**Kick-off: outdoor litter-picking robot**

City cleansing contractors spend hours picking cigarette ends and bottle caps out of paved squares by hand. They want a robot that drives over the paving, finds this small litter, picks it up and keeps it until a minder empties it. We will build 20 a year. It is a premium product: safety and uptime come before price, but the volume won't carry much tooling.

**Work**
- Picks up single items of up to 100 g, also where the ground dips 15 mm below the wheels.
- Covers a patch of at least 200 x 300 mm without moving off.
- Holds at least 2 litres of litter, and 5 kg if it is wet or gritty.
- Runs 3 hours on a charge at a mean 130 W. The supply is 25.6 V nominal, to suit the depots' 29 V, 10 A chargers, and it charges while switched off.

**Driving**
- At least 0.2 m/s working alone, and 0.8 m/s with its minder beside it.
- Climbs and holds on a 15% slope. Crosses a 20 mm lowered kerb with the minder present.
- Can be pushed by hand with the power off.

**Size and mass**
- At most 1200 x 800 mm on the ground and 700 mm high, to pass gates and fit the vans.
- 55 kg empty, with handholds for lifting.

**People and weather**
- It works among pedestrians. If it touches someone anywhere round its outline while alone, it must stop before a hard part reaches them.
- An emergency stop must be in plain reach, and nothing may restart by itself.
- Rain, summer sun and light frost.

**Service**
- A depot fitter changes a tyre or a drive motor without taking off the outer body.
- Electronic units can be changed one at a time.

**Design reasoning**

**What the loads come to**

I size the drive for 66 kg: 61 kg of robot, which is what my parts add up to, and 5 kg of litter. On a 15% slope gravity pulls back with 66 x 9.81 x 0.148 = 96 N. Rolling drag at 2% adds 13 N, and speeding up at 0.5 m/s² adds 33 N. That makes 142 N, or 8.9 Nm at each of two 250 mm wheels.

A kerb knock is the worst load on a wheel. I allow 650 N upward, twice a quarter of the weight and then doubled again, with 200 N sideways at the tread.

**Standing on uneven paving**

The picking bay needs the middle of the robot, so the driven wheels go in front, 540 mm apart, with the battery above their axle for grip. Four wheels fixed to a stiff frame would leave one in the air on uneven slabs, and it may be a driven one. A single rear caster cures that, but nothing then catches the tail when it leans. I use two casters, 220 mm apart, on a rocker that swings 5° each way and then meets rubber buffers. Each caster can rise or fall 110 x sin 5° = 9.6 mm.

**Turning the wheels and getting them out**

Hub motors would save parts, but at 0.25 m/s the wheel turns only 19 rpm, where a direct motor mostly makes heat. I take a 200 W, 3000 rpm motor with a 30:1 planetary gearbox: 16 Nm rated and 20 Nm peak against the 8.9 Nm needed. Its 1 Nm brake gives 30 Nm at the wheel before gearbox losses; holding on the slope takes 6 Nm.

Hung on the gearbox, the wheel would load the gearbox's own bearings with 650 N x 100 mm = 65 Nm. Instead a 20 mm stainless shaft runs in two 6204 bearings in a turned housing, and an Oldham coupling passes on only the torque.

Motor, bearings and wheel hang on one milled plate, which closes a downward-open fork in a bracket that stays in the frame. With the robot on blocks, four M4 screws free the belly plate. Four plugs and four M6 screws then let a drive down, and the shell stays on. A latching lever on each brake, reached through a side hatch, frees the wheel for pushing. A switch beside the lever keeps the robot from starting while the lever is lifted.

**Picking up an end without sweeping up the street**

A suction nozzle takes in leaves and grit too, and its fan would eat into the 130 W. A jointed arm has to fold inside the shell and still reach every corner of the patch. A gantry with a two-finger claw runs each slide on 12 mm profile rails of its own. Travel is 250 mm lengthways and 420 mm across, of which 350 mm is over the ground and 70 mm leads to the bin.

Both belt axes use a 0.35 Nm stepper on a 20-tooth pulley of 6.37 mm radius, which gives 55 N peak. The lift runs on a screw of 8 mm lead. So steep a screw runs back under load, so its motor has a brake.

The fingertips hang 202 mm above the ground and drop 225 mm. The claw floats on a spring, 4 N at rest and 13 N at the end of its 35 mm, and a switch trips 5 mm in. That leaves 202 - 225 + 5 = -18 mm as the lowest ground it can sense. The servo's 1.3 Nm closes the pads with 1.3 / (2 x 0.058) = 11 N, ample for 100 g, whose 1 N needs a friction of only 0.05 between two pads. Only replaceable hard steel tips touch the paving.

The bin, 300 x 82 x 103 mm, drops over two cones and lifts out through the right hatch.

**Touching people**

The bumper carries a hollow rubber safety edge, 30 mm deep at the ends and 20 mm at the sides. I allow 3 mm to trip, 50 ms to react and 4 m/s² of braking. From 0.25 m/s the robot stops in 3 + 12.5 + 7.8 = 23.3 mm. At the rear that is about 2 mm too far, as the service door's vents stand 21 mm behind the edge's face. So it reverses at 0.2 m/s at most, and stops in 3 + 10 + 5 = 18 mm. In a turn at 9°/s the tail's corner sweeps at 0.15 m/s and stops in 13.3 mm. A safety relay holds these speeds, though the model's still allows 0.25 m/s in reverse. It allows 1 m/s only while the minder holds a radio button, and wants a reset before work goes on after any stop. If the robot backed off by itself after a bump, nobody would stay pinned, but nothing may restart by itself. So the relay must wait for a press of the deck's or the radio's reset button. Then it lets the robot move off the pressed edge, once, by at most 150 mm at 0.1 m/s, and work needs another press. The red stop button stands on the deck.

**A body for twenty a year**

Moulds for a plastic shell would never pay back. The frame is sawn 30 mm slotted aluminium profile, whose slots also take the rails, brackets and panels, so it needs no welding fixture. Shell and brackets are laser-cut, folded 5052 sheet: 2 mm for the skin, mostly 3 to 4 mm where it carries load. Folding asks for straight bends with an inside radius equal to the thickness. The drive brackets and plates are milled from 6061 because dowels and bores must line up. Guards, grips and visor are printed in ASA for the sun; fingers, bin and belt clamps are printed in PETG. The HDPE bumper ring is routed from sheet.

**Rain, heat and leads**

The picking bay is open below, so what stands in it is mostly stainless, aluminium, plastic or a sealed unit; slot nuts and some small fittings are plated or plain steel. The electronics sit behind it in a gasketed box on rubber mounts. Leads enter from below through sixteen glands. A 25 m³/h filter fan carries 8.4 W/K, so 40 W of losses warm its air by about 5 K at free flow. Each unit is screwed in from above and comes out through the rear service door. Power runs along the left sill, and the picker's leads lie in three drag chains.

**Order of building**

Floor and lower frame come first, then drive brackets, battery, rocker and electronics box. Posts, picker and bumper follow, then the panels with their sensors already fitted. The two drives go in last, from below, and the belly plate closes the floor.

**Check against the brief**

The model that follows doesn't yet have the weight saving, the skirt and the deeper edge called for below, nor the relay's reverse limit and wait for a press called for above. All must be in before its release.

- **Size:** met, 1070 x 710 x 626 mm over bumper and antenna.
- **Mass:** missed. 55 kg was my budget; the parts add up to about 61 kg. Four grips spread that to 15 kg a person among four; whether the printed grips bear it has to be worked out. The 6 kg, and whatever the skirt called for under contact adds, must come out, first from the skin and the slotted frame; how much lighter these can be, and what stiffness that costs, has to be worked out.
- **Patch, dip and item:** met by travel and force at 250 x 350 mm, 18 mm and 100 g. Picking success on real litter is to be tested.
- **Litter:** met, 2.3 litres; the 5 kg loads the 3 mm floor under the bin with 49 N x 43 mm / 450 mm³ = 5 MPa, against a yield of about 190.
- **Running time:** met on paper. 25.6 V x 20 Ah = 512 Wh, and three hours take 390 Wh.
- **Charging:** met. The socket joins the battery's side of the main switch through a fuse and an ideal diode.
- **Speed:** met, 0.25 m/s alone, or 0.2 m/s in reverse, and 1 m/s with the minder.
- **Slope:** met for torque. Grip on wet paving is to be tested: climbing takes a friction of 0.44 with half the weight on the driven wheels, and their share uphill has to be worked out.
- **Kerb:** to be tested. The 125 mm casters won't climb it from rest. A run-up at 0.55 m/s carries 10 J, against 6.5 J to lift half the weight by 20 mm.
- **Pushing by hand:** the brake levers free the wheels, and rolling drag is 13 N; what the gearboxes add isn't shown and has to be measured.
- **Contact:** missed for feet. The edge's underside is 75 mm up, so a flat shoe can pass below it and meet a drive wheel first. A touch-sensitive skirt must hang below the edge all round and stop the robot through the edge's four inputs of the safety relay, which has none free; how low it can hang and still clear the litter it drives over, the 20 mm kerb and the foot of a slope, and whether a toe still fits under it, has to be worked out. For legs it isn't shown. In reverse, at 0.2 m/s, the robot stops with 3 mm left before the vents, but 4 m/s² takes a friction of 4 / 4.9 = 0.8 with half the weight on the braked wheels, and wet paving gives less. The stops must be recalculated for that and for the slope, and the edge deepened to suit. The braking rate, above all in the wet, and how far the rubber really folds are to be tested. At 1 m/s the edge cannot protect anyone, and the minder must.
- **Stop and restart:** met for the stop button, on the deck 594 mm up, and for work, which waits for a press of a reset button. Missed for the short move off a pressed edge, which the model's relay allows unasked after half a second; it must wait for a press too. How hard the folded edge squeezes a leg until then, and whether someone pinned can reach the deck's button, has to be tested.
- **Weather:** to be tested. The hatches have no gaskets, and must get them if rain reaches the plugs. Heat in summer sun has to be worked out, and the battery's protection board must block charging below 0 °C.
- **Service:** met for tyre, motor and electronic units.
- **Cost:** not costed.

design.py (build123d, millimetres) builds the pieces and their assembly, and ends with product, the parts list, where each made piece names the folder of its shop programs. Its other words: bodies: what moves as one, the first standing still; joins: how the copies of a body hold; joints: a tree, each at 0 in the pose drawn; stops: copies that meet at the end of a range; couples: gears, screws, belts and cables; rolls: how it runs on the floor; springs: their two ends; cables: drawn only; order: each copy with the way it comes from, and how far; show: about six seconds of the product at work; along: threaded on before the wire is fixed; carries: the load of its use; yearly: how many are made in a year; spec: the ratings, loads, sizes and flows of such a product; drives: what moves each axis; tools: tool points with their payload. Part 1 of 6:

FILE: design.py
"""Outdoor litter-picking robot: two driven wheels, two casters on a rocker, and a three-axis picker with a claw inside a folded aluminium shell."""
import math
from collections import defaultdict, namedtuple
from contextlib import contextmanager
from functools import cache

from build123d import *


# ------------------------------------------------------------------ sizes: x forward, y left, z up
RIGHT, LEFT = -1, 1
SIDES = (RIGHT, LEFT)
CLEAR = {3: 3.4, 4: 4.5, 5: 5.5, 6: 6.6, 8: 9}  # clearance holes, ISO 273 medium
PITCH = {3: 0.5, 4: 0.7, 5: 0.8, 6: 1, 8: 1.25}
CLINCH_HOLE, INSERT_LENGTH, STANDOFF_HOLE = 5.4, 6, {3: 4.2, 4: 7.1}
DOWEL_D = 5  # ISO 2338
FOAM_T, GASKET_GAP = 3, 2  # closed-cell EPDM sponge, squeezed by a third

# Shell
SKIN, SEAM = 2, 1
HALF_L, HALF_W = 500, 330
HEM_Z, WAIST_Z, LIP_Z, SHOULDER_Z, DECK_Z = 95.5, 234, 457, 495, 568
CHAMFER = DECK_Z - SHOULDER_Z
DECK_W, DECK_REAR = HALF_W - CHAMFER, CHAMFER - HALF_L
WALL_Y, WALL_X = HALF_W - SKIN, HALF_L - SKIN
CHIN_Z, BROW_X, BROW_LIP = 207, 243, 10
NOSE = HALF_L + CHIN_Z  # x + z on the 45 degree nose
HOOD_X, HOOD_KNEE_Z, CHEEK_X, CHEEK_KNEE_Z = -233, 341, 215, 319
GRIP_X = {-1: -354, 1: 283}  # rear and front
GRIP_HALF, GRIP_Z0, GRIP_Z1, GRIP_DEPTH, GRIP_RIM, GRIP_BACK = 62, 203, 236, 22, 6, 2
GRIP_PAD, GRIP_LIP, GRIP_HOOK = 17, 3, 25
TAB_Z, TAB_LENGTH, TOE_LENGTH, TOE_Z, HEEL_Z = 258, 50, 93, 131, 184
SEAM_SCREW, GRIP_SCREW_Z, CHEEK_SCREW_Z, LIP_SCREW_Z = 9, (194, 247), 268, 468
CHEEK_RAIL_X, CREASE_RELIEF = 228, (12, 4)
HATCH_X0, HATCH_X1, HATCH_Z0, HATCH_Z1 = -189, 175, 177, 428
HINGE_X, HINGE_Y, KNUCKLE, HINGE_LENGTH, HINGE_LEAF = 172, 329.5, 5, 220, 1
HATCH_MID_Z = 302
HATCH_SCREW_X, HATCH_SCREW_Z = (-142, 130), (237, 367)
LOCK_X, LOCK_Z, LOCK_THREAD = -167, 310, 16
RAIL_SCREW_X, REAR_POST_SCREW_Z, FRONT_POST_SCREW_Z = (-166, -7, 154), (199, 295, 330, 405), (199, 238, 301, 365, 405)
SONAR_D, SONAR_THREAD, SONAR_LENGTH, SONAR_Z = 30, 12, 20, 175
SIDE_SONARS, APRON_SONAR_X = [(-272, SONAR_Z), (-25, 145), (216, SONAR_Z)], -428
FRONT_SONAR_Y = (-272, -117, 117, 272)
REAR_SONAR_Y = (-200, 200)
BAR_Z, BAR_LENS, BAR_BODY, BAR_STUD_Y = 142, (550, 18), (600, 28, 12), 289
CORNER_Y, CORNER_SCREW_Z, CORNER_BAR, CORNER_HEIGHT = 311, 137, 20, 40
REAR_SCREW_Y, STRIP_T, STRIP_SIZE = (-250, 0, 250), 4, (560, 38)
MAIN_SWITCH, CHARGE_SOCKET = (265, 190), (165, 195)  # y and z on the rear apron
DOOR_OPENING, DOOR_Z, DOOR_RIM, DOOR_SCREW_RIM = (514, 180), 370, 28, 19  # service door in the rear panel
DOOR_SCREWS = [(u * (DOOR_OPENING[0] / 2 + DOOR_SCREW_RIM), DOOR_Z + v * (DOOR_OPENING[1] / 2 + DOOR_SCREW_RIM))
               for v in (-1, 0, 1) for u in ((-1, -1 / 3, 1 / 3, 1) if v else (-1, 1))]
VENTS, VENT_OPENING, VENT_SCREW = [(s * 130, 415) for s in SIDES], (110, 60), 66
LEDGE_T, LEDGE_HALF, LEDGE_SECTION, LEDGE_STUDS = 3, 322, (-27, 20, 18), [(-16, 140 * k) for k in range(-2, 3)]  # under the nose's lower edge
BUMPER_Z0, BUMPER_Z1, BUMPER_L, BUMPER_W, BUMPER_CORNER, BUMPER_EDGE = 75, 95, 1070, 710, 15, 8
END_EDGE, SIDE_EDGE, CARRIER_CORNER, KERF = 30, 20, 8, (5.5, 3, 6)  # depths of the rubber safety edge at the ends and sides, and its kerf: height, width, depth
EDGE_LEAD_X, EDGE_LEAD_Y, EDGE_LEAD_GROOVE, FLOOR_LEAD = -273, {-1: -200, 1: 6.5}, 7, (445, 13)  # where its four leads cross the bumper, and the front one the floor
SIDE_LEAD_Y = 250  # the side edges' leads cross the floor outside the casters' well
FLOOR_LEADS = [(FLOOR_LEAD[0], EDGE_LEAD_Y[1])] + [(EDGE_LEAD_X, s * SIDE_LEAD_Y) for s in SIDES]

# Deck and visor
PANEL_X, PANEL_SIZE, PANEL_T = -65, (230, 480), 6
PANEL_TOP = DECK_Z + GASKET_GAP + PANEL_T
PANEL_OPENING, GASKET_LAND, GASKET_W, PANEL_EDGE, PANEL_PITCH, SINK = (170, 420), 3, 8, 10, 100, {6: 13.7}
PANEL_STANDOFF, PANEL_HOLE, PANEL_POCKET = 6, 9.5, 15  # the washers are screwed down on the standoffs, and the panel grows and shrinks under them
PANEL_SEAT = DECK_Z - SKIN + PANEL_STANDOFF
STRAP_Y, STRAP_W, STRAP_HALF, STRAP_FOOT, STRAP_SCREW = 200, 26, 215, 28, 203
PANEL_SCREWS = ([(PANEL_X + e * (PANEL_SIZE[0] / 2 - PANEL_EDGE), k * PANEL_PITCH) for e in (-1, 1) for k in range(-2, 3)]
                + [(PANEL_X, s * (PANEL_SIZE[1] / 2 - PANEL_EDGE)) for s in SIDES])  # black and sunk
CONTROL_X, CONTROL_D, CONTROL_T, BUTTON_CIRCLE, BUTTON_THREAD = -55, 94, 3, 27, 16
ANTENNA_X, ANTENNA_D, ANTENNA_H = -310, 36, 58
STOP_X, STOP_HOLE, DECK_PLUG, LEAD_TIE_X, TIE_TAIL, LIDAR_PLUG_X, LEAD_RISE = 107, 22.3, (68, 22), 170, 27, 190, 6.5
VISOR_Z0, VISOR_WALL, VISOR_HALF, VISOR_SIDE_X, VISOR_TIP_X, VISOR_TIP_HALF = 505, 3, 165, 277, 338, 50
VISOR_SCREWS = [(s * 140, z) for s in SIDES for z in (518, 538)]
VISOR_SIDE_SCREWS, VISOR_TIP_SCREW, VISOR_CABLE = [(254, 517), (268, 517)], (0, 517), (-60, 525, 24)
VISOR_RECESS, VISOR_RECESS_Z = (118, 48, 1), 535
CAMERA_Z, CAMERA_WINDOW, CAMERA_BODY, CAMERA_SCREW = 525, (92, 18), (112, 24, 20), 51
DOME_X, DOME_D, DOME_H, LIDAR_NECK, LIDAR_CIRCLE = 290, 96, 46, 56, 36
BEACON_X, BEACON_Y, BEACON_Z, BEACON_D, BEACON_H = 285, 190, 520, 38, 78
BROW_SCREWS = [(s * y, z) for s in SIDES for y, z in ((217, 549), (310, 484))]

# Frame of 30 x 30 profile with 8 mm slots
PROFILE, CORE, SLOT_LIP, END_THREAD, KEY_WAY = 30, 6.8, 2.2, 24, 7
VOID, VOID_AT, PILOT = 4.4, 11.6, 2.7  # the hollow in each corner, and the hole that a tapping screw takes in its wall
HALF_P = PROFILE / 2
FLOOR_Z, FLOOR_T = 89, 3
RAIL_Y, RAIL_Z, SILL_Z, TOP_RAIL_Z = WALL_Y - HALF_P, FLOOR_Z + HALF_P, 170, 436
REAR_RAIL_X, REAR_POST_X, FRONT_POST_X = HALF_P - WALL_X, -196, 190
SIDE_RAIL_LENGTH, FRONT_BAR_LENGTH, FRONT_BAR_Z = 700, 2 * CORNER_Y + CORNER_BAR, FLOOR_Z + CORNER_BAR / 2
CROSS_LENGTH, SILL_LENGTH, POST_LENGTH = 2 * RAIL_Y - PROFILE, FRONT_POST_X - REAR_POST_X - PROFILE, TOP_RAIL_Z - RAIL_Z - PROFILE
SIDE_RAIL_X0 = FRONT_POST_X + HALF_P - SIDE_RAIL_LENGTH
GUSSET, GUSSET_WALL, GUSSET_HOLE = 28, 4.5, 17
HOOP_T, HOOP_FLANGE, HOOP_SCREWS = 3, 45, (13, 32)
HOOP_X = {-1: REAR_POST_X - HALF_P, 1: BROW_X - SKIN}  # front faces
TOP_RAIL_LENGTH = HOOP_X[1] - HOOP_T - HOOP_X[-1]
FLOOR_SCREWS = [(x, y) for x in (REAR_POST_X, FRONT_POST_X) for y in (-240, 0, 240)]
BUMPER_SIDE_X, BUMPER_END_Y, BUMPER_SINK = (-420, -110, 110), (-120, 120), 4
CORNER_X = WALL_X - CORNER_BAR / 2
BUMPER_BOLTS = ([(x, s * RAIL_Y) for x in BUMPER_SIDE_X for s in SIDES] + [(x, y) for x in (REAR_RAIL_X, CORNER_X) for y in BUMPER_END_Y]
                + [(CORNER_X, s * CORNER_Y) for s in SIDES])
POST_FEET = [(x, s * RAIL_Y) for x in (REAR_POST_X, FRONT_POST_X) for s in SIDES]
BAY, CASTER_WELL, WHEEL_WELL = (-172, 172, -212, 216), (-432, -211, -224, 224), (216, 474, 186, 312)  # openings in the floor
MOTOR_WELL, LEVER_WELL, BELLY_HALF, BELLY_LAP, BELLY_SCREW_Y = (279, 411), (207, 48), 178, 9, 110  # the drives go in and out through these
BELLY_SCREWS = [(x + e * BELLY_LAP, s * BELLY_SCREW_Y) for e, x in zip((-1, 1), MOTOR_WELL) for s in SIDES]
BUMPER_OPENING, BUMPER_NOTCH = (-465, 460, -295, 295), (210, 480, 228, 312)
OUTRIGGER_T, OUTRIGGER_Y, OUTRIGGER_SCREW_Z, CORNER_THREAD = 3, WALL_Y - 0.5, (141, 324, 364), 14
CORNER_POST_Z = FLOOR_Z + CORNER_BAR + OUTRIGGER_T

# Drives: lengths along the axle are measured from the robot's middle
AXLE_X, WHEEL_D, TRACK, TYRE_W, RIM_D, TREAD_BLOCKS = 345, 250, 540, 60, 180, 12
AXLE_Z = WHEEL_D / 2
ENCODER_Y, BRAKE_Y, MOTOR_Y, GEARBOX_Y, DRIVE_Y, BRACKET_T = 5, 19, 49, 110, 170, 12
BRACKET_Y, FLANGE_Y = DRIVE_Y - BRACKET_T, DRIVE_Y + BRACKET_T  # the bracket stands inside the gearbox's face, and the drive plate outside it
GEARBOX_D, SPIGOT_D, GEARBOX_CIRCLE, STUB_D, RATIO = 60, 40, 52, 14, 30  # 60 mm planetary gearbox
COUPLING_Y, COUPLING_D, COUPLING_HUB, COUPLING_GAP, COUPLING_SLOT, COUPLING_SCREW = 174, 34, 17, 8.5, (8, 4), 7  # Oldham coupling
COUPLING_PLAY = 0.6  # the slider's end play keeps the wheel's thrust off the gearbox
COUPLING_L = 2 * COUPLING_HUB + COUPLING_GAP
RELEASE_Y, RELEASE_L, RELEASE_RISE, RELEASE_SWING = 34, 135, 25, 8  # the brake's hand lever
BRAKE_D, BRAKE_LEAD_Y, BRAKE_SOCKET, RELEASE_SWITCH_BACK = 56, 44, (-34, 18), -46
FLANGE_D, FLANGE_T, FLANGE_CIRCLE, HOUSING_D, HOUSING_END = 88, 10, 76, 60, 268
SPIGOT_L, THROAT_D, THROAT_END, SHOULDER_D, HEAD_POCKET = 5, 36, 190, 41, (10, 6)
SHAFT_D, BEARING_D, BEARING_W, BEARING_Y, BEARING_GAP = 20, 47, 14, 220, 10  # bearings 6204
CLIP_Y = BEARING_Y + 2 * BEARING_W + BEARING_GAP
CLIP_GROOVE_D, CLIP_GROOVE_W, SEAL_W, SLEEVE_D = 49.5, 1.85, 7, 28  # circlip DIN 472 47
STUB_Y, COLLAR_D, HUB_Y, HUB_L, END_WASHER = COUPLING_Y + COUPLING_HUB + COUPLING_GAP, 26, 270, 26, (30, 4)
SHAFT_END, SHAFT_THREAD, SEAT_TIGHT, HUB_PLAY = HUB_Y + HUB_L - 1, 22, 0.01, 0.02
STUB_KEY, HUB_KEY, KEY_TIGHT = (5, 14, STUB_Y + 7, 3), (6, 18, 283, 3.5), 0.02  # DIN 6885: width, length, middle, depth in the shaft; P9 seats
STUB_SEAT = (STUB_KEY[0], STUB_KEY[1] + STUB_KEY[0] + 2, STUB_KEY[2] - 1, STUB_KEY[3])  # open at the stub's end, so that the square-ended key bears all along
BRACKET_X0, BRACKET_X1 = FRONT_POST_X + HALF_P - AXLE_X, CORNER_X - CORNER_BAR / 2 - AXLE_X
BRACKET_Z0, BRACKET_Z1 = FLOOR_Z - AXLE_Z, 40  # about the axle
BRACKET_FEET, BRACKET_DOWELS, TRAY_SCREWS, STRAP_SCREW_X = (-100, 95), (-80, 78), (-124, 40), -42
BRACKET_WINDOWS, WINDOW_R, EDGE_THREAD = [(-128, -72, -8, 14), (72, 120, -8, 14)], 7, 18
DRIVE_PLATE, DRIVE_PLATE_R, DRIVE_BOLTS, DRIVE_DOWEL = (62, 38), 3, (108, 36), (36.5, -28)  # half length and top, corners, the bolts' pitches, a dowel
FORK_R, FORK_STEP = GEARBOX_D / 2 + 1, 48  # the bracket's fork
BRACKET_MID_Y, BRACKET_GUSSET = BRACKET_Y + BRACKET_T / 2, (BRACKET_X0 + GUSSET_HOLE, RAIL_Z - AXLE_Z)
GUARD_R, GUARD_WALL, GUARD_W, GUARD_SCREWS = 137, 2.5, 131, [(-80, 28), (80, 28)]  # wider of the tread than the floor's edges, which scrape it
GUARD_NOTCH = (65, 114)  # its outer corners clear the post and the light bar
TRAY_Z, TRAY_T, BATTERY_SIZE = AXLE_Z + BRACKET_Z1, 3, (166, 260, 115)
BATTERY_X, BATTERY_TOP = AXLE_X + STRAP_SCREW_X, TRAY_Z + TRAY_T + BATTERY_SIZE[2]
HOLD_DOWN_W, HOLD_DOWN_GAP, BATTERY_PAD, BATTERY_PAD_Y = 36, 4, (30, 60, 6), 90  # the pads are squeezed by a third
TERMINALS = [(BATTERY_X - 55, 100), (BATTERY_X + 55, 100)]  # plus and minus
FUSE_AT, IMU_AT, TRAY_UNIT_SCREW = (255, 151), (AXLE_X + 10, -151), 15

# Rocker and casters
SWIVEL_X, SWIVEL_Y, TRAIL, CASTER_D, CASTER_W, CASTER_H = -318, 110, 35, 125, 32, 155
CASTER_PLATE, CASTER_HOLES = (80, 100, 4), (60, 80)
PIVOT_Z, ROCK, ROCKER_T, ROCKER_HALF, ROCKER_W = 178, 5, 2.5, 165, 96
PIN_D, PIN_PLAY, BOSS_D, BOSS_BORE, BUSH_D, BUSH_L, BUSH_FLANGE, END_PLAY = 16, 0.03, 25, 19, 20, 20, 3, 0.5
BULKHEAD_T, BULKHEAD_SCREW_Y, SHELF_Z, SHELF_T, SHELF_HALF = 4, 40, 210, 3, 165
BULKHEAD_X = (REAR_RAIL_X + HALF_P, REAR_POST_X - HALF_P)  # outer faces
PIN_SPAN = BULKHEAD_X[1] - BULKHEAD_X[0]
BOSS_L = PIN_SPAN - 2 * (BULKHEAD_T + END_PLAY + BUSH_FLANGE)
CLIP_GROOVE, CLIP_PLAY, PIN_END = (12, 1.35), 0.3, 5  # E-clip DIN 6799 12
BUFFER_D, BUFFER_H, BUFFER_Y, MOUNT_D, MOUNT_H, MOUNT_STUD, MOUNT_INSET, MOUNT_Y = 30, 42, 110, 20, 15, 18, 22, 130
MOUNTS = [(x, s * MOUNT_Y) for x in (BULKHEAD_X[0] + MOUNT_INSET, BULKHEAD_X[1] - MOUNT_INSET) for s in SIDES]

# Electronics box
BOX_X, BOX_SIZE, BOX_T, LID_LIP, LID_PLAY, CORNER_SEAL = sum(BULKHEAD_X) / 2, (245, 500, 80), 1.5, 22, 0.4, 10
BOX_Z = SHELF_Z + SHELF_T + MOUNT_H
BOX_FLOOR, BOX_TOP = BOX_Z + BOX_T, BOX_Z + BOX_SIZE[2]
LID_SCREWS, LID_TOP = [(s * 200, BOX_TOP - 12) for s in SIDES], BOX_TOP + GASKET_GAP + BOX_T  # in the front and the rear wall
FILTERS, FILTER_HOLE, FILTER_STUDS, FILTER_FLANGE = {"Filter fan": (BOX_X, -90), "Outlet filter": (BOX_X, 150)}, 70, 71.5, (84, 10)  # 80 mm fan size
GLAND_Y, GLAND_X = 226, [BOX_X + 28 * (k - 3.5) for k in range(8)]
CHARGE_GUARD, CHARGE_GUARD_AT, CHARGE_GUARD_SCREW = (60, 36, 22), (-395, 250), 20  # on the floor
UNITS = {  # length, width, height, and where each stands
    "Fuse block": ((110, 40, 32), [(-400, 186)]),
    "Contactor": ((44, 44, 48), [(-312, 186), (-252, 186)]),
    "Picker relay": ((76, 22, 30), [(-418, 148)]),
    "Picker fuse": ((56, 22, 22), [(-342, 148)]),
    "Brake relay": ((76, 22, 30), [(-266, 148)]),
    "Motor driver": ((104, 68, 30), [(-398, 86), (-281, 86)]),
    "Converter 12 V": ((60, 46, 22), [(-424, 10)]),
    "Safety relay": ((160, 60, 36), [(-304, 10)]),
    "Computer": ((120, 90, 44), [(-390, -76)]),
    "Radio stop": ((66, 46, 24), [(-278, -52)]),
    "Converter 5 V": ((60, 46, 22), [(-281, -106)]),
}
STRIPS = {  # the terminals on each unit's one or two socket strips, from the rear forward
    "Fuse block": [("battery minus", "wheels' minus", "main switch", "charge minus"), ("12 V", "drivers' logic", "5 V", "picker", "board", "wheels", "safety relay", "brakes")],
    "Contactor": [("in", "out"), ("mirror", "coil")],
    "Picker relay": [("feedback", "in", "coil", "out")],
    "Picker fuse": [("CAN", "picker", "supply")],
    "Brake relay": [("coil", "in", "left brake", "right brake", "feedback")],
    "Motor driver": [("plus on", "minus", "minus on", "motor", "plus"), ("CAN on", "logic", "encoder", "torque off", "speed", "logic on", "CAN")],
    "Converter 12 V": [("in", "computer", "fan", "hub")],
    "Safety relay": [
        ("left speed", "charge pilot", "coil 1", "supply", "left edge", "mirror 2", "mirror 1", "right torque off", "left release", "right release", "brake coil", "brake feedback", "front edge", "left hatch"),
        ("picker coil", "computer", "left torque off", "reset", "watchdog", "rear edge", "picker feedback", "coil 2", "service key", "right speed", "radio", "mushroom", "right edge", "right hatch")],
    "Computer": [("supply", "antenna", "hub", "board", "safety relay", "diplexer")],
    "Radio stop": [("antenna", "supply", "contacts")],
    "Converter 5 V": [("sonars", "radio", "in")],
}
UNIT_POCKET, UNIT_BASE, STRIP_W, STRIP_H = 11, 3, 10, 5
BOARD_AT, BOARD_SIZE, BOARD_T, BOARD_INSET, STANDOFF_H = (BOX_X, -168), (130, 64), 1.6, 4.5, 10
BOARD_HOLES = [(a * (BOARD_SIZE[0] / 2 - BOARD_INSET), b * (BOARD_SIZE[1] / 2 - BOARD_INSET)) for a in (-1, 1) for b in (-1, 1)]

X_RANGE, Y_RANGE, Z_RANGE, CLAW_RANGE = (-125, 125), (-245, 175), (-225, 0), (0, 20)
FLOAT_RANGE, FLOAT_AT, FLOAT_TRIP = (0, 35), 415, 5  # the sprung claw trips its switch so far in, on ground as low as 18 under the wheels' plane
GUIDE_W, GUIDE_H, BLOCK_L, BLOCK_W, BLOCK_H, BLOCK_HOLES, BLOCK_THREAD, GUIDE_SEAT, GUIDE_PITCH = 12, 8, 45, 27, 13, 20, 3.5, 3.5, 25  # MGN12H profile rail
END_STOP, STOP_PAD = (9, 12, 10.5, 7), 2.5  # the block's length, width, height and screw seat, and its pad
GUIDE_SCREWS = {"X": (4, 75, 0), "Y": (18, GUIDE_PITCH, 0), "Z": (6, 50, 0), "Float": (2, 50, 0)}  # count, pitch, shift
STROKE = {"X": X_RANGE, "Y": Y_RANGE, "Z": Z_RANGE, "Float": FLOAT_RANGE}
BEAM_X, BEAM_Z, X_BLOCK_AHEAD, Y_BLOCK_AT, Z_BLOCK_AT = -63, 475, 25, 28, 475
PLATE_T = 4
END_Y = RAIL_Y - HALF_P - BLOCK_H  # outer faces of the gantry's ends
BEAM_PLAY, BEAM_SCREW_Y, BEAM_TAB_Y = 5, (248, 266), 239  # the beam hangs under a tab at each end, and slides there until the rails have set its width
BEAM_LENGTH, BEAM_TOP = 2 * (END_Y - PLATE_T - BEAM_PLAY), BEAM_Z + HALF_P
STEPPER, STEPPER_L, STEPPER_HOLES, STEPPER_SPIGOT = 42, 60, 31, 22  # NEMA 17
PULLEY_D, PULLEY_GAP, BELT_T, BELT_W, BELT_RISE, BELT_PER_TURN = 12.2, 6, 1, 6, 17.5, 40  # 20 teeth of 2 mm
Y_MOTOR_Y, Y_MOTOR_Z, X_BELT_Y, X_MOTOR_Z, X_MOTOR_BACK = 251, 405, 60, 514, 34
IDLER_TOE = 16  # the idler's foot stays clear of the cross clamp when the carriage is in its stop
X_PULLEY_X = {end: x - HOOP_T - X_MOTOR_BACK for end, x in HOOP_X.items()}
X_BRACKET_SCREWS, X_CLAMP_SCREW, CLAMP_FOOT = [(X_BELT_Y + s * 32, 484) for s in SIDES], 22, 5
BELT_GRIP, BELT_GRIP_SCREW, BELT_SQUEEZE, CLAMP_T = (24, 22, 4), 7, 0.2, 8
Y_CLAMP_SCREWS = [(Y_BLOCK_AT, Y_MOTOR_Z + BELT_RISE + e * BELT_GRIP_SCREW) for e in (-1, 1)]
LIFT_X = HALF_P + BLOCK_H  # back of the lift plate, from the beam's middle
SLIDER_X = LIFT_X + PLATE_T + BLOCK_H
SCREW_X, SCREW_Y, Z_MOTOR_Z, NUT_Z, LEAD, NUT_HOLES = 66, 63, 220, 462, 8, 8
SLIDER_WEB_Y = 38  # the slider is widest between its carriage and the float's rail, where a push at the claw bends it most
STALK_T, STALK_W, STALK_Z0, STALK_Z1, FLOAT_BLOCK_AT = 16, 30, 316, 440, FLOAT_AT - FLOAT_RANGE[1] / 2
CLAW_BOLTS, CLAW_DOWELS, CLAW_DOWEL_DEPTH = [(7, 326), (-7, 364)], [(-7, 326), (7, 364)], 7
CLAW_DOWEL_FIT, CLAW_SLOT_L = DOWEL_D + 0.02, 6  # the lower dowel locates the claw in a hole, the upper clocks it in a slot
CLAW_DOWEL_LINE = Vector(CLAW_DOWELS[1]) - Vector(CLAW_DOWELS[0])
CLAW_SLOT_ANGLE = math.degrees(math.atan2(CLAW_DOWEL_LINE.Y, CLAW_DOWEL_LINE.X))
CLAW_X, CLAW_T = SLIDER_X + PLATE_T + BLOCK_H + STALK_T, 6
STALK_X, LUG_Z, SPRING_POCKET = CLAW_X - STALK_T / 2, 501, (9, 20)
SPRING_D, SPRING_WIRE, SPRING_COILS, SPRING_FREE = 8, 0.8, 36, 96  # 4 N at rest and 13 N at the end of the float
SPRING_Z = STALK_Z1 - SPRING_POCKET[1] - 0.3 * (SPRING_POCKET[0] - SPRING_D)  # it stands in the drill's cone
MODULE, TEETH, FINGER_Z, FINGER_L, FINGER_T, FINGER_PIN, SHIM, PAD = 2, 14, 275, 73, 16, 8, 1, (2, 16)
TIP, TIP_SLANT, TIP_GAP, TIP_SCREWS, TIP_HOLE, PAD_RISE = (45, 1.5), 30, 0.3, (24, 38), (4, 7), 7  # only the steel tips reach the ground
FINGER_Y, FINGER_X = MODULE * TEETH / 2, CLAW_X + CLAW_T + SHIM + 0.1
SERVO, SERVO_AXIS, SERVO_TAB, SERVO_HOLES = (36, 20, 40), 10, (27, 2.5), (10, 48)  # standard servo case
SERVO_X = CLAW_X - SERVO_TAB[1]
SENSOR, X_SENSOR_X, Y_SENSOR_Y, Z_SENSOR_AT = (32, 12, 10), -170, 205, (26, 500)
MAGNET, X_MAGNET_AT, Y_MAGNET_AT, Z_MAGNET_AT = (10, 3), (13, 458), (35, 496), (42, Z_SENSOR_AT[1])  # each passes 3 from its switch
MAGNET_SEAT, MAGNET_EAR = 10.1, 9  # the lift's magnet is glued into an ear of the slider, flush with its back: hole, and half width
FLOAT_SENSOR, FLOAT_MAGNET_AT = (22, 4), (STALK_W / 2 + SENSOR[2] / 2, FLOAT_BLOCK_AT)  # its length, and its middle from the screw
BIN_X, BIN_Y, BIN_SIZE, BIN_WALL, BIN_EAR = -4, -255, (300, 82, 103), 1.8, (16, 56, 4)  # 2.3 litres, some 850 cigarette ends
PEG, PEG_PITCH, PEG_PLAY, PEG_BOSS = (22, 5, 15), 220, 0.3, 4  # foot, tip and height of the cones that the bin drops over
BIN_PEGS = [(BIN_X + e * PEG_PITCH / 2, BIN_Y) for e in (-1, 1)]
CHAIN, CHAIN_R, CHAIN_SPARE, LINK, LINK_AXIS, LINK_EAR = 8, 24.5, 10, (16, 10, 9), 4.5, (12, 3)  # drag chains and their end links
ARM_T, X_LINK, HOOP_LEAD = 6, (12, RAIL_Y - LINK_EAR[0]), (RAIL_Y - LINK_EAR[0], 461, 13)
Y_LINK, Y_LINK_X, CHAIN_TRAY_Y, CHAIN_TRAY_SCREW_Y = (24, 385), 20, (-226, 170), (-200, -35, 130)
CHAIN_TRAY_Z, Y_FIXED_LINK = Y_LINK[1] - 2 * CHAIN_R - LINK_AXIS, (Y_LINK_X - LINK_AXIS, Y_LINK[0] + sum(Y_RANGE) / 2)
Z_LINK, Z_FIXED_LINK = (LIFT_X + PLATE_T + LINK_AXIS + 2 * CHAIN_R, 378), (-STALK_W / 2 - LINK_AXIS, 283)
LAMP_Z, LAMP_TILT, LAMP_OUT, LAMP_Y, LAMP_SCREW_Z, HUB_AT = 385, 25, 28, 110, 400, (-235, 401)
SWITCH_Z, HATCH_MAGNET_AT = 250, (-174, 264)  # hatch switches

# Harness
BOARD_PLUGS = {"Tail light": (-48, -24), "Sonars": (-31, -24), "Light bar": (-3, -24), "Ground lamps": (11, -24), "Buttons": (30, -24), "Beacon": (48, -24),
               "Supply": (-48, 24), "Sonar supply": (-31, 24), "Computer": (-8, 24), "CAN": (14, 24), "Watchdog": (44, 24)}
POWER_RUN_Y, POWER_RUN_Z, SIGNAL_RUN_Y, SIGNAL_RUN_Z = 291, (158, 166, 174, 182), 303, (124.5, 128.8, 133.1, 137.4, 141.7)
DECK_RUN_Y, DECK_RUN_Z, STOP_CROSSING_X = -125.5, 560.5, 196
TIES = {"Power tie": (33, 8), "Signal tie": (5, 22.5), "Loom tie": (14, 5), "Roof tie": (28, 5), "Deck tie": (6, 7)}  # width and height of the loop
TIE_X, TIE_Y, DECK_TIE_X, CROSSING_X, ELBOW_REACH = (-130, -60, 20, 120), (245, 120), (-175, 40), 186, 14
WHEEL_TIES = [(AXLE_X + 70 * k, 150) for k in (-1, 0, 1)]  # on each outrigger; they keep the sonars' lead off the tyre


# ------------------------------------------------------------------ features
AXES = {"x": Vector(1, 0, 0), "y": Vector(0, 1, 0), "z": Vector(0, 0, 1)}
CUT = Mode.SUBTRACT


def across(axis, at):
    """The sketch plane square to an axis; its coordinates are the other two, in the order x, y, z."""
    return {"x": Plane.YZ.offset(at), "y": Plane.XZ.offset(-at), "z": Plane.XY.offset(at)}[axis]


def prism(axis, corners, start, end, radius=0, mode=Mode.ADD):
    """Extrudes an outline along an axis."""
    with BuildSketch(across(axis, start)) as outline:
        with BuildLine():
            FilletPolyline(*corners, radius=radius, close=True) if radius else Polyline(*corners, close=True)
        make_face()
    extrude(outline.sketch, end - start, dir=AXES[axis], mode=mode)


def block(axis, u0, u1, v0, v1, start, end, radius=0, mode=Mode.ADD):
    """Extrudes a rectangle along an axis."""
    prism(axis, [(u0, v0), (u1, v0), (u1, v1), (u0, v1)], start, end, radius, mode)


def rounds(axis, centres, d, start, end, mode=Mode.ADD):
    """Extrudes a pattern of circles along an axis."""
    with BuildSketch(across(axis, start)) as circles:
        with Locations(*centres):
            Circle(d / 2)
    extrude(circles.sketch, end - start, dir=AXES[axis], mode=mode)


def holes(axis, centres, d, start=-600, end=600):
    rounds(axis, centres, d, start, end, CUT)


def hexagon(flats, start, end, mode=Mode.ADD):
    prism("z", circle_of(flats / math.cos(math.pi / 6), 6), start, end, mode=mode)


def turned(profile, mode=Mode.ADD):
    """Revolves (diameter, z) corners about z."""
    with BuildSketch(Plane.XZ) as section:
        with BuildLine():
            Polyline(*[(d / 2, z) for d, z in profile], close=True)
        make_face()
    revolve(section.sketch, Axis.Z, mode=mode)


def circle_of(d, count, start=0):
    return [(d / 2 * math.cos(a), d / 2 * math.sin(a)) for a in (math.radians(start + 360 * k / count) for k in range(count))]


def square_of(a, b=None, about=(0, 0)):
    return [(about[0] + i * a / 2, about[1] + j * (b or a) / 2) for i, j in ((-1, -1), (1, -1), (1, 1), (-1, 1))]


def both_ways(half):
    """Completes an outline that is symmetric in its first coordinate."""
    return half + [(-u, v) for u, v in reversed(half)]


def on(axis, at, corners):
    """Lays an outline on the plane square to an axis."""
    return [across(axis, at).from_local_coords(c) for c in corners]


def band(axis, a, b, start, end):
    """The flat that the line a-b sweeps along an axis."""
    return on(axis, start, [a, b]) + on(axis, end, [b, a])


def sheet_metal(t, into, *outlines):
    """Folded sheet. Each outline is a flat, drawn to its sharp corners on one face of the sheet, and is joined to an earlier one
    by a bend of inside radius t where the two share a line. The metal lies toward 'into' from the first flat."""
    flats = [[Vector(p) for p in outline] for outline in outlines]
    sides = [list(zip(f, f[1:] + f[:1])) for f in flats]
    runs = [[(b - a).normalized() for a, b in s] for s in sides]
    normals = [sum((a.cross(b) for a, b in s), Vector()).normalized() for s in sides]
    inward = [[n.cross(r) for r in run] for n, run in zip(normals, runs)]
    setback, metal, bends = [[0] * len(f) for f in flats], [Vector(into).normalized()], []
    for j in range(1, len(flats)):
        i, m, n = next((i, m, n) for i in range(j) for m, (a, b) in enumerate(sides[i]) for n, ends in enumerate(sides[j])
                       if all((p - a).cross(runs[i][m]).length < 1e-4 for p in ends)
                       and 0 < ((ends[0] + ends[1]) / 2 - a).dot(runs[i][m]) < (b - a).length)
        u, v = inward[i][m], inward[j][n]
        hand = 1 if v.dot(metal[i]) > 0 else -1
        angle, radius = 180 - u.get_angle(v), 2 * t if hand > 0 else t
        setback[i][m] = setback[j][n] = radius * math.tan(math.radians(angle / 2))
        metal.append((u - v * u.dot(v)).normalized() * hand)
        bends.append((i, m, j, n, angle, metal[i] * (hand * radius)))
    flats = [[p + r[k] * (s[k - 1] / r[k].dot(w[k - 1])) + r[k - 1] * (s[k] / r[k - 1].dot(w[k])) for k, p in enumerate(f)]
             for f, r, w, s in zip(flats, runs, inward, setback)]
    solids = [Solid.extrude(Face(Wire.make_polygon(f)), way * t) for f, way in zip(flats, metal)]
    for i, m, j, n, angle, to_centre in bends:
        start, run = flats[i][m], runs[i][m]
        marks = sorted((f[(k + e) % len(f)] - start).dot(run) for f, k in ((flats[i], m), (flats[j], n)) for e in (0, 1))
        a, b = start + run * marks[1], start + run * marks[2]
        section = Face(Wire.make_polygon([a, b, b + metal[i] * t, a + metal[i] * t]))
        solids.append(Solid.revolve(section, angle, Axis(a + to_centre, to_centre.cross(inward[i][m]))))
    add(solids)


def facing(at, way, x=None):
    """A place whose z axis points this way."""
    return Location(Plane(origin=at, z_dir=way, x_dir=x))


# ------------------------------------------------------------------ frame
SLOT_SIDE = [(4.1, 15), (4.1, 12.8), (8.25, 12.8), (8.25, 10), (4.25, 6)]
PROFILE_OUTLINE = [(x * c - y * s, x * s + y * c) for c, s in ((1, 0), (0, 1), (-1, 0), (0, -1))
                   for x, y in [(HALF_P, HALF_P - 1), (HALF_P - 1, HALF_P), *both_ways(SLOT_SIDE)]]
PROFILE_VOIDS = [square_of(VOID, about=c) for c in square_of(2 * VOID_AT)]
MEMBERS = {  # length, tapped ends, and cross holes along x as (place, diameter)
    "Side rail": (SIDE_RAIL_LENGTH, False, [(x - SIDE_RAIL_X0, KEY_WAY) for x in (REAR_POST_X, FRONT_POST_X)]),
    "Cross rail": (CROSS_LENGTH, False, []),
    "Post": (POST_LENGTH, True, [(SILL_Z - RAIL_Z - HALF_P, KEY_WAY)]),
    "Sill": (SILL_LENGTH, True, []),
    "Top rail": (TOP_RAIL_LENGTH, True, [(FRONT_POST_X - HOOP_X[-1], KEY_WAY)]),
    "Gantry beam": (BEAM_LENGTH, False, []),
}
PILOTS = {"Top rail": [(e * VOID_AT, CHEEK_RAIL_X - HOOP_X[-1]) for e in (-1, 1)]}  # in both flanks, so that one rail serves either side


def member(name):
    """A length of slotted profile along z."""
    length, tapped, cross_holes = MEMBERS[name]
    with BuildPart() as p:
        with BuildSketch():
            Polygon(*PROFILE_OUTLINE, align=None)
            for void in PROFILE_VOIDS:
                Polygon(*void, align=None, mode=CUT)
            Circle(CORE / 2, mode=CUT)
        extrude(amount=length)
        if tapped:
            holes("z", [(0, 0)], 8, 0, END_THREAD)
            holes("z", [(0, 0)], 8, length - END_THREAD, length)
        for place, d in cross_holes:
            holes("x", [(0, place)], d)
        if name in PILOTS:
            for s in SIDES:
                holes("y", PILOTS[name], PILOT, s * VOID_AT, s * HALF_P)
    return p.part


def make_side_rail():
    return member("Side rail")


def make_cross_rail():
    return member("Cross rail")


def make_post():
    return member("Post")


def make_sill():
    return member("Sill")


def make_top_rail():
    return member("Top rail")


def make_gantry_beam():
    return member("Gantry beam")


def make_front_bar():
    """Joins the drive brackets' front ends and backs the bumper; it lies along z, about its middle."""
    with BuildPart() as p:
        prism("z", square_of(CORNER_BAR), -FRONT_BAR_LENGTH / 2, FRONT_BAR_LENGTH / 2)
        holes("y", [(0, y) for y in BUMPER_END_Y], 6)
        holes("y", [(0, s * CORNER_Y) for s in SIDES], CLEAR[6])
        with Locations(*[facing((CORNER_BAR / 2, 0, s * BRACKET_MID_Y), AXES["x"]) for s in SIDES]):
            CounterSinkHole(CLEAR[6] / 2, SINK[6] / 2, counter_sink_angle=90)
    return p.part


def mirrored(half):
    """Completes an outline that is symmetric in y."""
    return half + [(x, -y) for x, y in reversed(half)]


def make_floor():
    """Its top face is z = 0. The picker and the lamps work through the opening in the middle; each drive drops out whole through the one at the front."""
    (x0, x1, y0, y1), (rear, front), (lever_x, lever_y) = WHEEL_WELL, MOTOR_WELL, LEVER_WELL
    with BuildPart() as p:
        block("z", -WALL_X, WALL_X, -WALL_Y, WALL_Y, -FLOOR_T, 0, 6)
        for opening in (BAY, CASTER_WELL):
            block("z", *opening, -FLOOR_T, 0, 12, CUT)
        prism("z", mirrored([(lever_x, lever_y), (rear, lever_y), (rear, y0), (x0, y0), (x0, y1), (x1, y1), (x1, y0), (front, y0)]), -FLOOR_T, 0, 6, CUT)
        holes("z", FLOOR_SCREWS + BUMPER_BOLTS + [(AXLE_X + x, s * BRACKET_MID_Y) for x in BRACKET_FEET for s in SIDES], CLEAR[6])
        holes("z", [(AXLE_X + x, s * BRACKET_MID_Y) for x in BRACKET_DOWELS for s in SIDES], 5.2)
        holes("z", POST_FEET, KEY_WAY)
        holes("z", BIN_PEGS + [(CHARGE_GUARD_AT[0] + e * CHARGE_GUARD_SCREW, CHARGE_GUARD_AT[1]) for e in (-1, 1)], CLEAR[4])
        holes("z", BELLY_SCREWS, CLINCH_HOLE)
        holes("z", FLOOR_LEADS, FLOOR_LEAD[1])
    return p.part


def make_belly_plate():
    """Shuts the floor under the gear motors and their levers"""
    rear, front, lever_x, lever_y = MOTOR_WELL[0] - 2 * BELLY_LAP, MOTOR_WELL[1] + 2 * BELLY_LAP, LEVER_WELL[0] - BELLY_LAP, LEVER_WELL[1] + BELLY_LAP
    with BuildPart() as p:
        prism("z", mirrored([(lever_x, lever_y), (rear, lever_y), (rear, BELLY_HALF), (front, BELLY_HALF)]), 0, SKIN, 6)
        holes("z", BELLY_SCREWS, CLEAR[4])
    return p.part


BUMPER_H, BUMPER_LEDGE, ROUTER_R = BUMPER_Z1 - BUMPER_Z0, FLOOR_Z - FLOOR_T - BUMPER_Z0, 6.5
REBATE_X, REBATE_Y = WALL_X + 2, WALL_Y + 1.5
BUMPER_INSIDE = [(x, s * y) for s in SIDES for x, y in [
    (BUMPER_OPENING[0], BUMPER_OPENING[3]), (BUMPER_NOTCH[0] - 20, BUMPER_OPENING[3]), (BUMPER_NOTCH[0], BUMPER_NOTCH[3]), (BUMPER_NOTCH[1] - 16, BUMPER_NOTCH[3]),
    (BUMPER_NOTCH[1], BUMPER_NOTCH[3] - 22), (BUMPER_NOTCH[1], BUMPER_NOTCH[2]), (BUMPER_OPENING[1], BUMPER_NOTCH[2] - 18)][::-s]]
BUMPER_HOLE, BUMPER_SINK_D, BUMPER_SLEEVE = 13, 26, (10, 6.4)  # the bolts clamp through sleeves, round which the plastic grows and shrinks
CARRIER = (BUMPER_L - 2 * END_EDGE, BUMPER_W - 2 * SIDE_EDGE)


def kerf(mode):
    """The kerf round the bumper, or the safety edge's tongue that lies in it."""
    z, width, depth = KERF
    with BuildSketch(Plane.XY.offset(z)) as outline:
        RectangleRounded(CARRIER[0] + 2, CARRIER[1] + 2, CARRIER_CORNER + 1)
        RectangleRounded(CARRIER[0] - 2 * depth, CARRIER[1] - 2 * depth, CARRIER_CORNER - depth, mode=CUT)
    extrude(outline.sketch, width, mode=mode)


def make_bumper():
    """A ring that carries the safety edge; the floor lies in its rebate."""
    with BuildPart() as p:
        prism("z", square_of(*CARRIER), 0, BUMPER_H, CARRIER_CORNER)
        kerf(CUT)
        prism("z", square_of(2 * REBATE_X, 2 * REBATE_Y), BUMPER_LEDGE, BUMPER_H, ROUTER_R, CUT)
        prism("z", BUMPER_INSIDE, 0, BUMPER_H, ROUTER_R, CUT)
        prism("z", square_of(EDGE_LEAD_GROOVE, BUMPER_W, (EDGE_LEAD_X, 0)), KERF[0], BUMPER_H, mode=CUT)
        for end, y in EDGE_LEAD_Y.items():
            prism("z", square_of(BUMPER_L / 2, EDGE_LEAD_GROOVE, (end * BUMPER_L / 4, y)), KERF[0], BUMPER_H, mode=CUT)
        holes("z", BUMPER_BOLTS, BUMPER_HOLE)
        holes("z", BUMPER_BOLTS, BUMPER_SINK_D, 0, BUMPER_SINK)
    return p.part


def make_safety_edge():
    """A hollow rubber section with a barbed tongue. It holds four contact strips, each with its own lead: front and rear, which go round the corners, right and left.
    It is drawn solid"""
    with BuildPart() as p:
        prism("z", square_of(BUMPER_L, BUMPER_W), 0, BUMPER_H, BUMPER_CORNER)
        fillet(p.edges().filter_by(Plane.XY), BUMPER_EDGE)
        prism("z", square_of(*CARRIER), 0, BUMPER_H, CARRIER_CORNER, CUT)
        kerf(Mode.ADD)
    return p.part


def outrigger(s):
    """Carries the frame on past the drive axle, from a front post to the front bar; grip and sonar stand in its window"""
    x0, x1, z0, y, inner = FRONT_POST_X + HALF_P, WALL_X - 2, FLOOR_Z + CORNER_BAR, s * OUTRIGGER_Y, s * (RAIL_Y - HALF_P + 2)
    low, high, toe, slope, window = (123, 160), (310, 378), x1 - 26, NOSE - 7, NOSE - 65
    outline = [(x1, z0), (x1, slope - x1), (372, slope - 372), (x0 + 12, high[1]), (x0, high[1]), (x0, high[0]), (x0 + 12, high[0]), (358, window - 358),
               (435, window - 435), (435, low[1]), (x0, low[1]), (x0, low[0]), (toe, low[0]), (toe, z0)]
    with BuildPart() as p:
        sheet_metal(OUTRIGGER_T, (0, -s, 0), on("y", y, outline), *[band("z", (x0, y), (x0, inner), *z) for z in (low, high)], band("x", (y, z0), (inner, z0), toe, x1))
        holes("x", [(s * RAIL_Y, z) for z in OUTRIGGER_SCREW_Z], CLEAR[6], x0, x0 + OUTRIGGER_T)
        holes("z", [(CORNER_X, s * CORNER_Y)], CLEAR[6], z0, z0 + OUTRIGGER_T)
    return p.part


def make_right_outrigger():
    return outrigger(RIGHT)


def make_left_outrigger():
    return outrigger(LEFT)


def make_corner_post():
    with BuildPart() as p:
        prism("z", square_of(CORNER_BAR), 0, CORNER_HEIGHT)
        holes("z", [(0, 0)], 6, 0, CORNER_THREAD)
        turned([(0, CORNER_THREAD), (5, CORNER_THREAD), (5, CORNER_THREAD + 4), (0, CORNER_THREAD + 5.5)], CUT)
        holes("x", [(0, CORNER_SCREW_Z - CORNER_POST_Z)], 4)
    return p.part


def make_hoop():
    """Ties the top rails together and carries the covers; its front face is x = 0."""
    top, foot, flange_z = DECK_Z - SKIN, TOP_RAIL_Z - HALF_P, (LIP_Z - 2, SHOULDER_Z - 9)
    with BuildPart() as p:
        sheet_metal(HOOP_T, (-1, 0, 0), on("x", 0, both_ways([(WALL_Y, foot), (WALL_Y, SHOULDER_Z - 2), (DECK_W - 2, top)])),
                    band("y", (0, top), (-HOOP_FLANGE, top), 12 - DECK_W, DECK_W - 12),
                    *[band("z", (0, s * WALL_Y), (-HOOP_FLANGE, s * WALL_Y), *flange_z) for s in SIDES])
        for s, inner in ((RIGHT, X_BELT_Y - 50), (LEFT, X_BELT_Y + 50)):
            prism("x", [(inner, 442), (s * 285, 442), (s * 285, 480), (s * 205, 546), (inner, 546)], -HOOP_T, 0, 8, CUT)
        block("x", X_BELT_Y - 20, X_BELT_Y + 20, X_MOTOR_Z + 8, 546, -HOOP_T, 0, 4, CUT)
        holes("x", [(s * RAIL_Y, TOP_RAIL_Z) for s in SIDES], CLEAR[8], -HOOP_T, 0)
        holes("x", BROW_SCREWS, CLINCH_HOLE, -HOOP_T, 0)
        holes("x", X_BRACKET_SCREWS, 5, -HOOP_T, 0)
        holes("x", [HOOP_LEAD[:2]], HOOP_LEAD[2], -HOOP_T, 0)
        holes("y", [(-x, LIP_SCREW_Z) for x in HOOP_SCREWS], CLINCH_HOLE)
    return p.part


# ------------------------------------------------------------------ shell: the panels share the robot's origin
def by_grip(end, corners):
    """Turns (distance outward from a grip's middle, z) into (x, z)."""
    return [(GRIP_X[end] + end * u, z) for u, z in corners]


def apron_seam(end, reach, gap=0):
    """The seam from the hem to the top of an apron's tab, with half of the grip's slot."""
    return by_grip(end, [(gap - TOE_LENGTH, HEM_Z), (gap - TOE_LENGTH, TOE_Z), (gap, HEEL_Z), (gap, GRIP_Z0), (reach, GRIP_Z0),
                         (reach, GRIP_Z1), (gap, GRIP_Z1), (gap, TAB_Z)])


def tab(end, gap=0):
    return by_grip(end, [(TAB_LENGTH + gap, TAB_Z + gap), (TAB_LENGTH + TAB_Z - WAIST_Z + gap, WAIST_Z + gap)])


def grip_screws(end, hand):
    return by_grip(end, [(hand * SEAM_SCREW, z) for z in GRIP_SCREW_Z])


def toe_screw(end, hand):
    return by_grip(end, [(hand * SEAM_SCREW - TOE_LENGTH, RAIL_Z)])

def rim(gap=0):
    """The section of sides, shoulders and deck as (y, z), from the right shoulder's foot to the left one's."""
    return both_ways([(gap - HALF_W, SHOULDER_Z), (-DECK_W, DECK_Z - gap)])


HOOD_SEAM = [(HOOD_X - HOOD_KNEE_Z + TAB_Z, TAB_Z), (HOOD_X, HOOD_KNEE_Z)]
CHEEK_SEAM = [(CHEEK_X, CHEEK_KNEE_Z), (CHEEK_X + CHEEK_KNEE_Z - TAB_Z, TAB_Z)]
PANEL_FRAME_SCREWS = {"Side rail": toe_screw(-1, -1) + toe_screw(1, -1), "Sill": [(x, SILL_Z) for x in RAIL_SCREW_X], "Top rail": [(x, TOP_RAIL_Z) for x in RAIL_SCREW_X],
                      "Rear post": [(REAR_POST_X, z) for z in REAR_POST_SCREW_Z], "Front post": [(FRONT_POST_X, z) for z in FRONT_POST_SCREW_Z]}
CHEEK_RAIL_SCREWS, CHEEK_GRIP_SCREW = [(CHEEK_RAIL_X, TOP_RAIL_Z + e * VOID_AT) for e in (-1, 1)], (GRIP_X[1], CHEEK_SCREW_Z)
COVER_SCREWS, HOOD_SCREW = [(x - HOOP_SCREWS[0], LIP_SCREW_Z) for x in HOOP_X.values()], (HOOP_X[-1] - HOOP_SCREWS[1], LIP_SCREW_Z)
HATCH_SCREWS = [(x, z) for x in HATCH_SCREW_X for z in HATCH_SCREW_Z]


def make_side_panel():
    """Flat, and the same on both sides; it lies between y = 0 and the skin's thickness."""
    with BuildPart() as p:
        prism("y", apron_seam(-1, -GRIP_HALF) + HOOD_SEAM + [(HOOD_X, LIP_Z), (CHEEK_X, LIP_Z)] + CHEEK_SEAM + apron_seam(1, -GRIP_HALF)[::-1], 0, SKIN)
        block("y", HATCH_X0, HATCH_X1, HATCH_Z0, HATCH_Z1, 0, SKIN, 2, CUT)
        holes("y", sum(PANEL_FRAME_SCREWS.values(), grip_screws(-1, -1) + grip_screws(1, -1)), CLEAR[4])
        holes("y", SIDE_SONARS, SONAR_THREAD + 0.3)
    return p.part


def make_hatch():
    with BuildPart() as p:
        block("y", HATCH_X0 + 1.5, HINGE_X - KNUCKLE / 2 - 0.5, HATCH_Z0 + 1.5, HATCH_Z1 - 1.5, 0, SKIN, 2)
        holes("y", HATCH_SCREWS, CLEAR[4])
        holes("y", [(LOCK_X, LOCK_Z)], LOCK_THREAD + 0.3)
    return p.part


def make_hatch_stiffener():
    half = HINGE_LENGTH / 2 - 10
    with BuildPart() as p:
        sheet_metal(SKIN, (0, 0, 1), band("y", (-9, 0), (15, 0), -half, half), band("y", (15, 0), (15, 16), -half, half))
        holes("z", [(0, z - HATCH_MID_Z) for z in HATCH_SCREW_Z], CLEAR[4])
    return p.part


def light_slot(start, end):
    """The slot for a light bar's lens, and the holes of its studs."""
    prism("x", square_of(BAR_LENS[0] + 1, BAR_LENS[1] + 1, (0, BAR_Z)), start, end, 3, CUT)
    holes("x", [(s * BAR_STUD_Y, BAR_Z) for s in SIDES], 4, start, end)


def ledge_plane():
    """The skin's inner face under the seam between nose and apron; x runs up the slope, and z points into the robot."""
    return Plane((NOSE - WAIST_Z - SEAM / 2, 0, WAIST_Z + SEAM / 2), x_dir=(-1, 0, 1), z_dir=(-1, 0, -1)).offset(SKIN)


def make_nose_ledge():
    """An angle on the front apron: the nose's lower edge lies on it, and it is the floor of the sealed seam."""
    low, high, flange = LEDGE_SECTION
    with BuildPart() as p:
        sheet_metal(LEDGE_T, (0, 0, 1), band("y", (low, 0), (high, 0), -LEDGE_HALF, LEDGE_HALF), band("y", (high, 0), (high, flange), -LEDGE_HALF, LEDGE_HALF))
        holes("z", LEDGE_STUDS, CLEAR[4])
    return p.part


def make_front_apron():
    side = apron_seam(1, GRIP_HALF, SEAM) + tab(1) + [(NOSE - WAIST_Z, WAIST_Z), (HALF_L, CHIN_Z), (HALF_L, HEM_Z)]
    with BuildPart() as p:
        sheet_metal(SKIN, (-1, 0, 0), band("y", (HALF_L, HEM_Z), (HALF_L, CHIN_Z), -HALF_W, HALF_W),
                    band("y", (HALF_L, CHIN_Z), (NOSE - WAIST_Z, WAIST_Z), 0.5 - WALL_Y, WALL_Y - 0.5), *[on("y", s * HALF_W, side) for s in SIDES])
        light_slot(WALL_X, HALF_L)
        holes("x", [(y, SONAR_Z) for y in FRONT_SONAR_Y], SONAR_THREAD + 0.3, WALL_X, HALF_L)
        holes("x", [(s * CORNER_Y, CORNER_SCREW_Z) for s in SIDES], CLEAR[4], WALL_X, HALF_L)
        holes("y", grip_screws(1, 1) + toe_screw(1, 1), CLEAR[4])
        with BuildSketch(ledge_plane()):
            with Locations(*LEDGE_STUDS):
                Circle(4 / 2)
        extrude(amount=-SKIN, mode=CUT)
    return p.part


def make_rear_apron():
    side = apron_seam(-1, GRIP_HALF, SEAM) + tab(-1) + [(-HALF_L, WAIST_Z), (-HALF_L, HEM_Z)]
    with BuildPart() as p:
        sheet_metal(SKIN, (1, 0, 0), band("y", (-HALF_L, HEM_Z), (-HALF_L, WAIST_Z), -HALF_W, HALF_W), *[on("y", s * HALF_W, side) for s in SIDES])
        light_slot(-HALF_L, -WALL_X)
        holes("x", [(y, SONAR_Z) for y in REAR_SONAR_Y], SONAR_THREAD + 0.3)
        holes("x", [(y, z) for y in REAR_SCREW_Y for z in (RAIL_Z, WAIST_Z - SEAM_SCREW)], CLEAR[4])
        holes("y", grip_screws(-1, 1) + toe_screw(-1, 1), CLEAR[4])
        holes("y", [(APRON_SONAR_X, SONAR_Z)], SONAR_THREAD + 0.3)
        holes("x", [MAIN_SWITCH], 32.3)
        holes("x", [CHARGE_SOCKET], STOP_HOLE)
    return p.part


def make_nose():
    top, foot = (BROW_X + SEAM, NOSE - BROW_X - SEAM), (NOSE - WAIST_Z - SEAM, WAIST_Z + SEAM)
    cheek = [top, foot, *tab(1, SEAM)[::-1], *[(x + SEAM, z + SEAM) for x, z in CHEEK_SEAM[::-1]], (CHEEK_X + SEAM, LIP_Z), (top[0] - top[1] + LIP_Z, LIP_Z)]
    with BuildPart() as p:
        sheet_metal(SKIN, (-1, 0, -1), band("y", top, foot, -HALF_W, HALF_W), *[on("y", s * HALF_W, cheek) for s in SIDES])
        holes("y", CHEEK_RAIL_SCREWS, 4)
        holes("y", [CHEEK_GRIP_SCREW], CLEAR[4])
    return p.part


def make_top_cover():
    x0, x1 = HOOD_X, HOOP_X[1]
    with BuildPart() as p:
        sheet_metal(SKIN, (0, 0, -1), band("x", (-DECK_W, DECK_Z), (DECK_W, DECK_Z), x0, x1),
                    *[band("x", (s * DECK_W, DECK_Z), (s * HALF_W, SHOULDER_Z), x0, x1) for s in SIDES],
                    *[on("y", s * HALF_W, [(x0, SHOULDER_Z), (x0, LIP_Z + SEAM), (x1 - 6, LIP_Z + SEAM), (x1, LIP_Z + SEAM + 6), (x1, SHOULDER_Z)]) for s in SIDES])
        prism("z", square_of(*PANEL_OPENING, (PANEL_X, 0)), DECK_Z - SKIN, DECK_Z, 10, CUT)
        holes("z", PANEL_SCREWS, STANDOFF_HOLE[4])
        holes("z", [(PANEL_X + STRAP_SCREW, s * STRAP_Y) for s in SIDES], CLINCH_HOLE)
        holes("z", [(STOP_X, 0)], STOP_HOLE)
        holes("z", [DECK_PLUG], 12.3)
        holes("y", COVER_SCREWS, CLEAR[4])
    return p.part


MITRE = 0.7  # the hood's shoulders stop this far short of the chamfer's face, which leaves a groove for the weld


def make_rear_hood():
    x1, x0, top = HOOD_X - SEAM, -HALF_L + MITRE, DECK_REAR + MITRE
    relief = [(x1, SHOULDER_Z - CREASE_RELIEF[1]), (x1 - CREASE_RELIEF[0], SHOULDER_Z - CREASE_RELIEF[1]), (x1 - CREASE_RELIEF[0], SHOULDER_Z)]
    side = [(x0, WAIST_Z + SEAM), *tab(-1, SEAM)[::-1], *[(x - SEAM, z + SEAM) for x, z in HOOD_SEAM], *relief, (x0, SHOULDER_Z)]
    with BuildPart() as p:
        sheet_metal(SKIN, (0, 0, -1), band("x", (-DECK_W, DECK_Z), (DECK_W, DECK_Z), top, x1),
                    *[[(top, s * DECK_W, DECK_Z), (x1, s * DECK_W, DECK_Z), (x1, s * HALF_W, SHOULDER_Z), (x0, s * HALF_W, SHOULDER_Z)] for s in SIDES],
                    *[on("y", s * HALF_W, side) for s in SIDES])
        holes("z", [(PANEL_X - STRAP_SCREW, s * STRAP_Y) for s in SIDES], CLINCH_HOLE)
        holes("z", [(ANTENNA_X, 0)], 12.3)
        holes("y", [HOOD_SCREW], CLEAR[4])
    return p.part


def make_rear_panel():
    """It stands inside the hood's end and is welded to it."""
    drop, wide = 2.1, WALL_Y - 0.1
    top, narrow = (DECK_REAR - drop, DECK_Z - drop), DECK_W - 0.9
    with BuildPart() as p:
        sheet_metal(SKIN, (1, 0, 0), band("y", (-HALF_L, WAIST_Z + SEAM), (-HALF_L, SHOULDER_Z), -wide, wide),
                    [(-HALF_L, -wide + 0.6, SHOULDER_Z), (-HALF_L, wide - 0.6, SHOULDER_Z), (top[0], narrow - 0.6, top[1]), (top[0], 0.6 - narrow, top[1])])
        holes("x", [(y, WAIST_Z + SEAM + SEAM_SCREW) for y in REAR_SCREW_Y], CLEAR[4])
        prism("x", square_of(*DOOR_OPENING, (0, DOOR_Z)), -HALF_L, -WALL_X, 10, CUT)
        holes("x", DOOR_SCREWS, STANDOFF_HOLE[4], -HALF_L, -WALL_X)
    return p.part


DOOR_X, VENT_SCREWS = -HALF_L - GASKET_GAP, [(y + e * VENT_SCREW, z) for y, z in VENTS for e in (-1, 1)]


def make_service_door():
    """The lid of the electronics box comes out through its opening, with hood and seams left whole; its inner face is x = 0."""
    with BuildPart() as p:
        prism("x", square_of(*[size + 2 * DOOR_RIM for size in DOOR_OPENING], (0, DOOR_Z)), -SKIN, 0, 8)
        for centre in VENTS:
            prism("x", square_of(*VENT_OPENING, centre), -SKIN, 0, 5, CUT)
        holes("x", DOOR_SCREWS + VENT_SCREWS, CLEAR[4])
    return p.part


def make_door_gasket():
    return gasket(DOOR_OPENING)


def make_seam_strip():
    with BuildPart() as p:
        prism("z", square_of(*STRIP_SIZE), 0, STRIP_T, 3)
        holes("z", [(y, s * (SEAM_SCREW + SEAM / 2)) for y in REAR_SCREW_Y for s in (-1, 1)], 4)
    return p.part
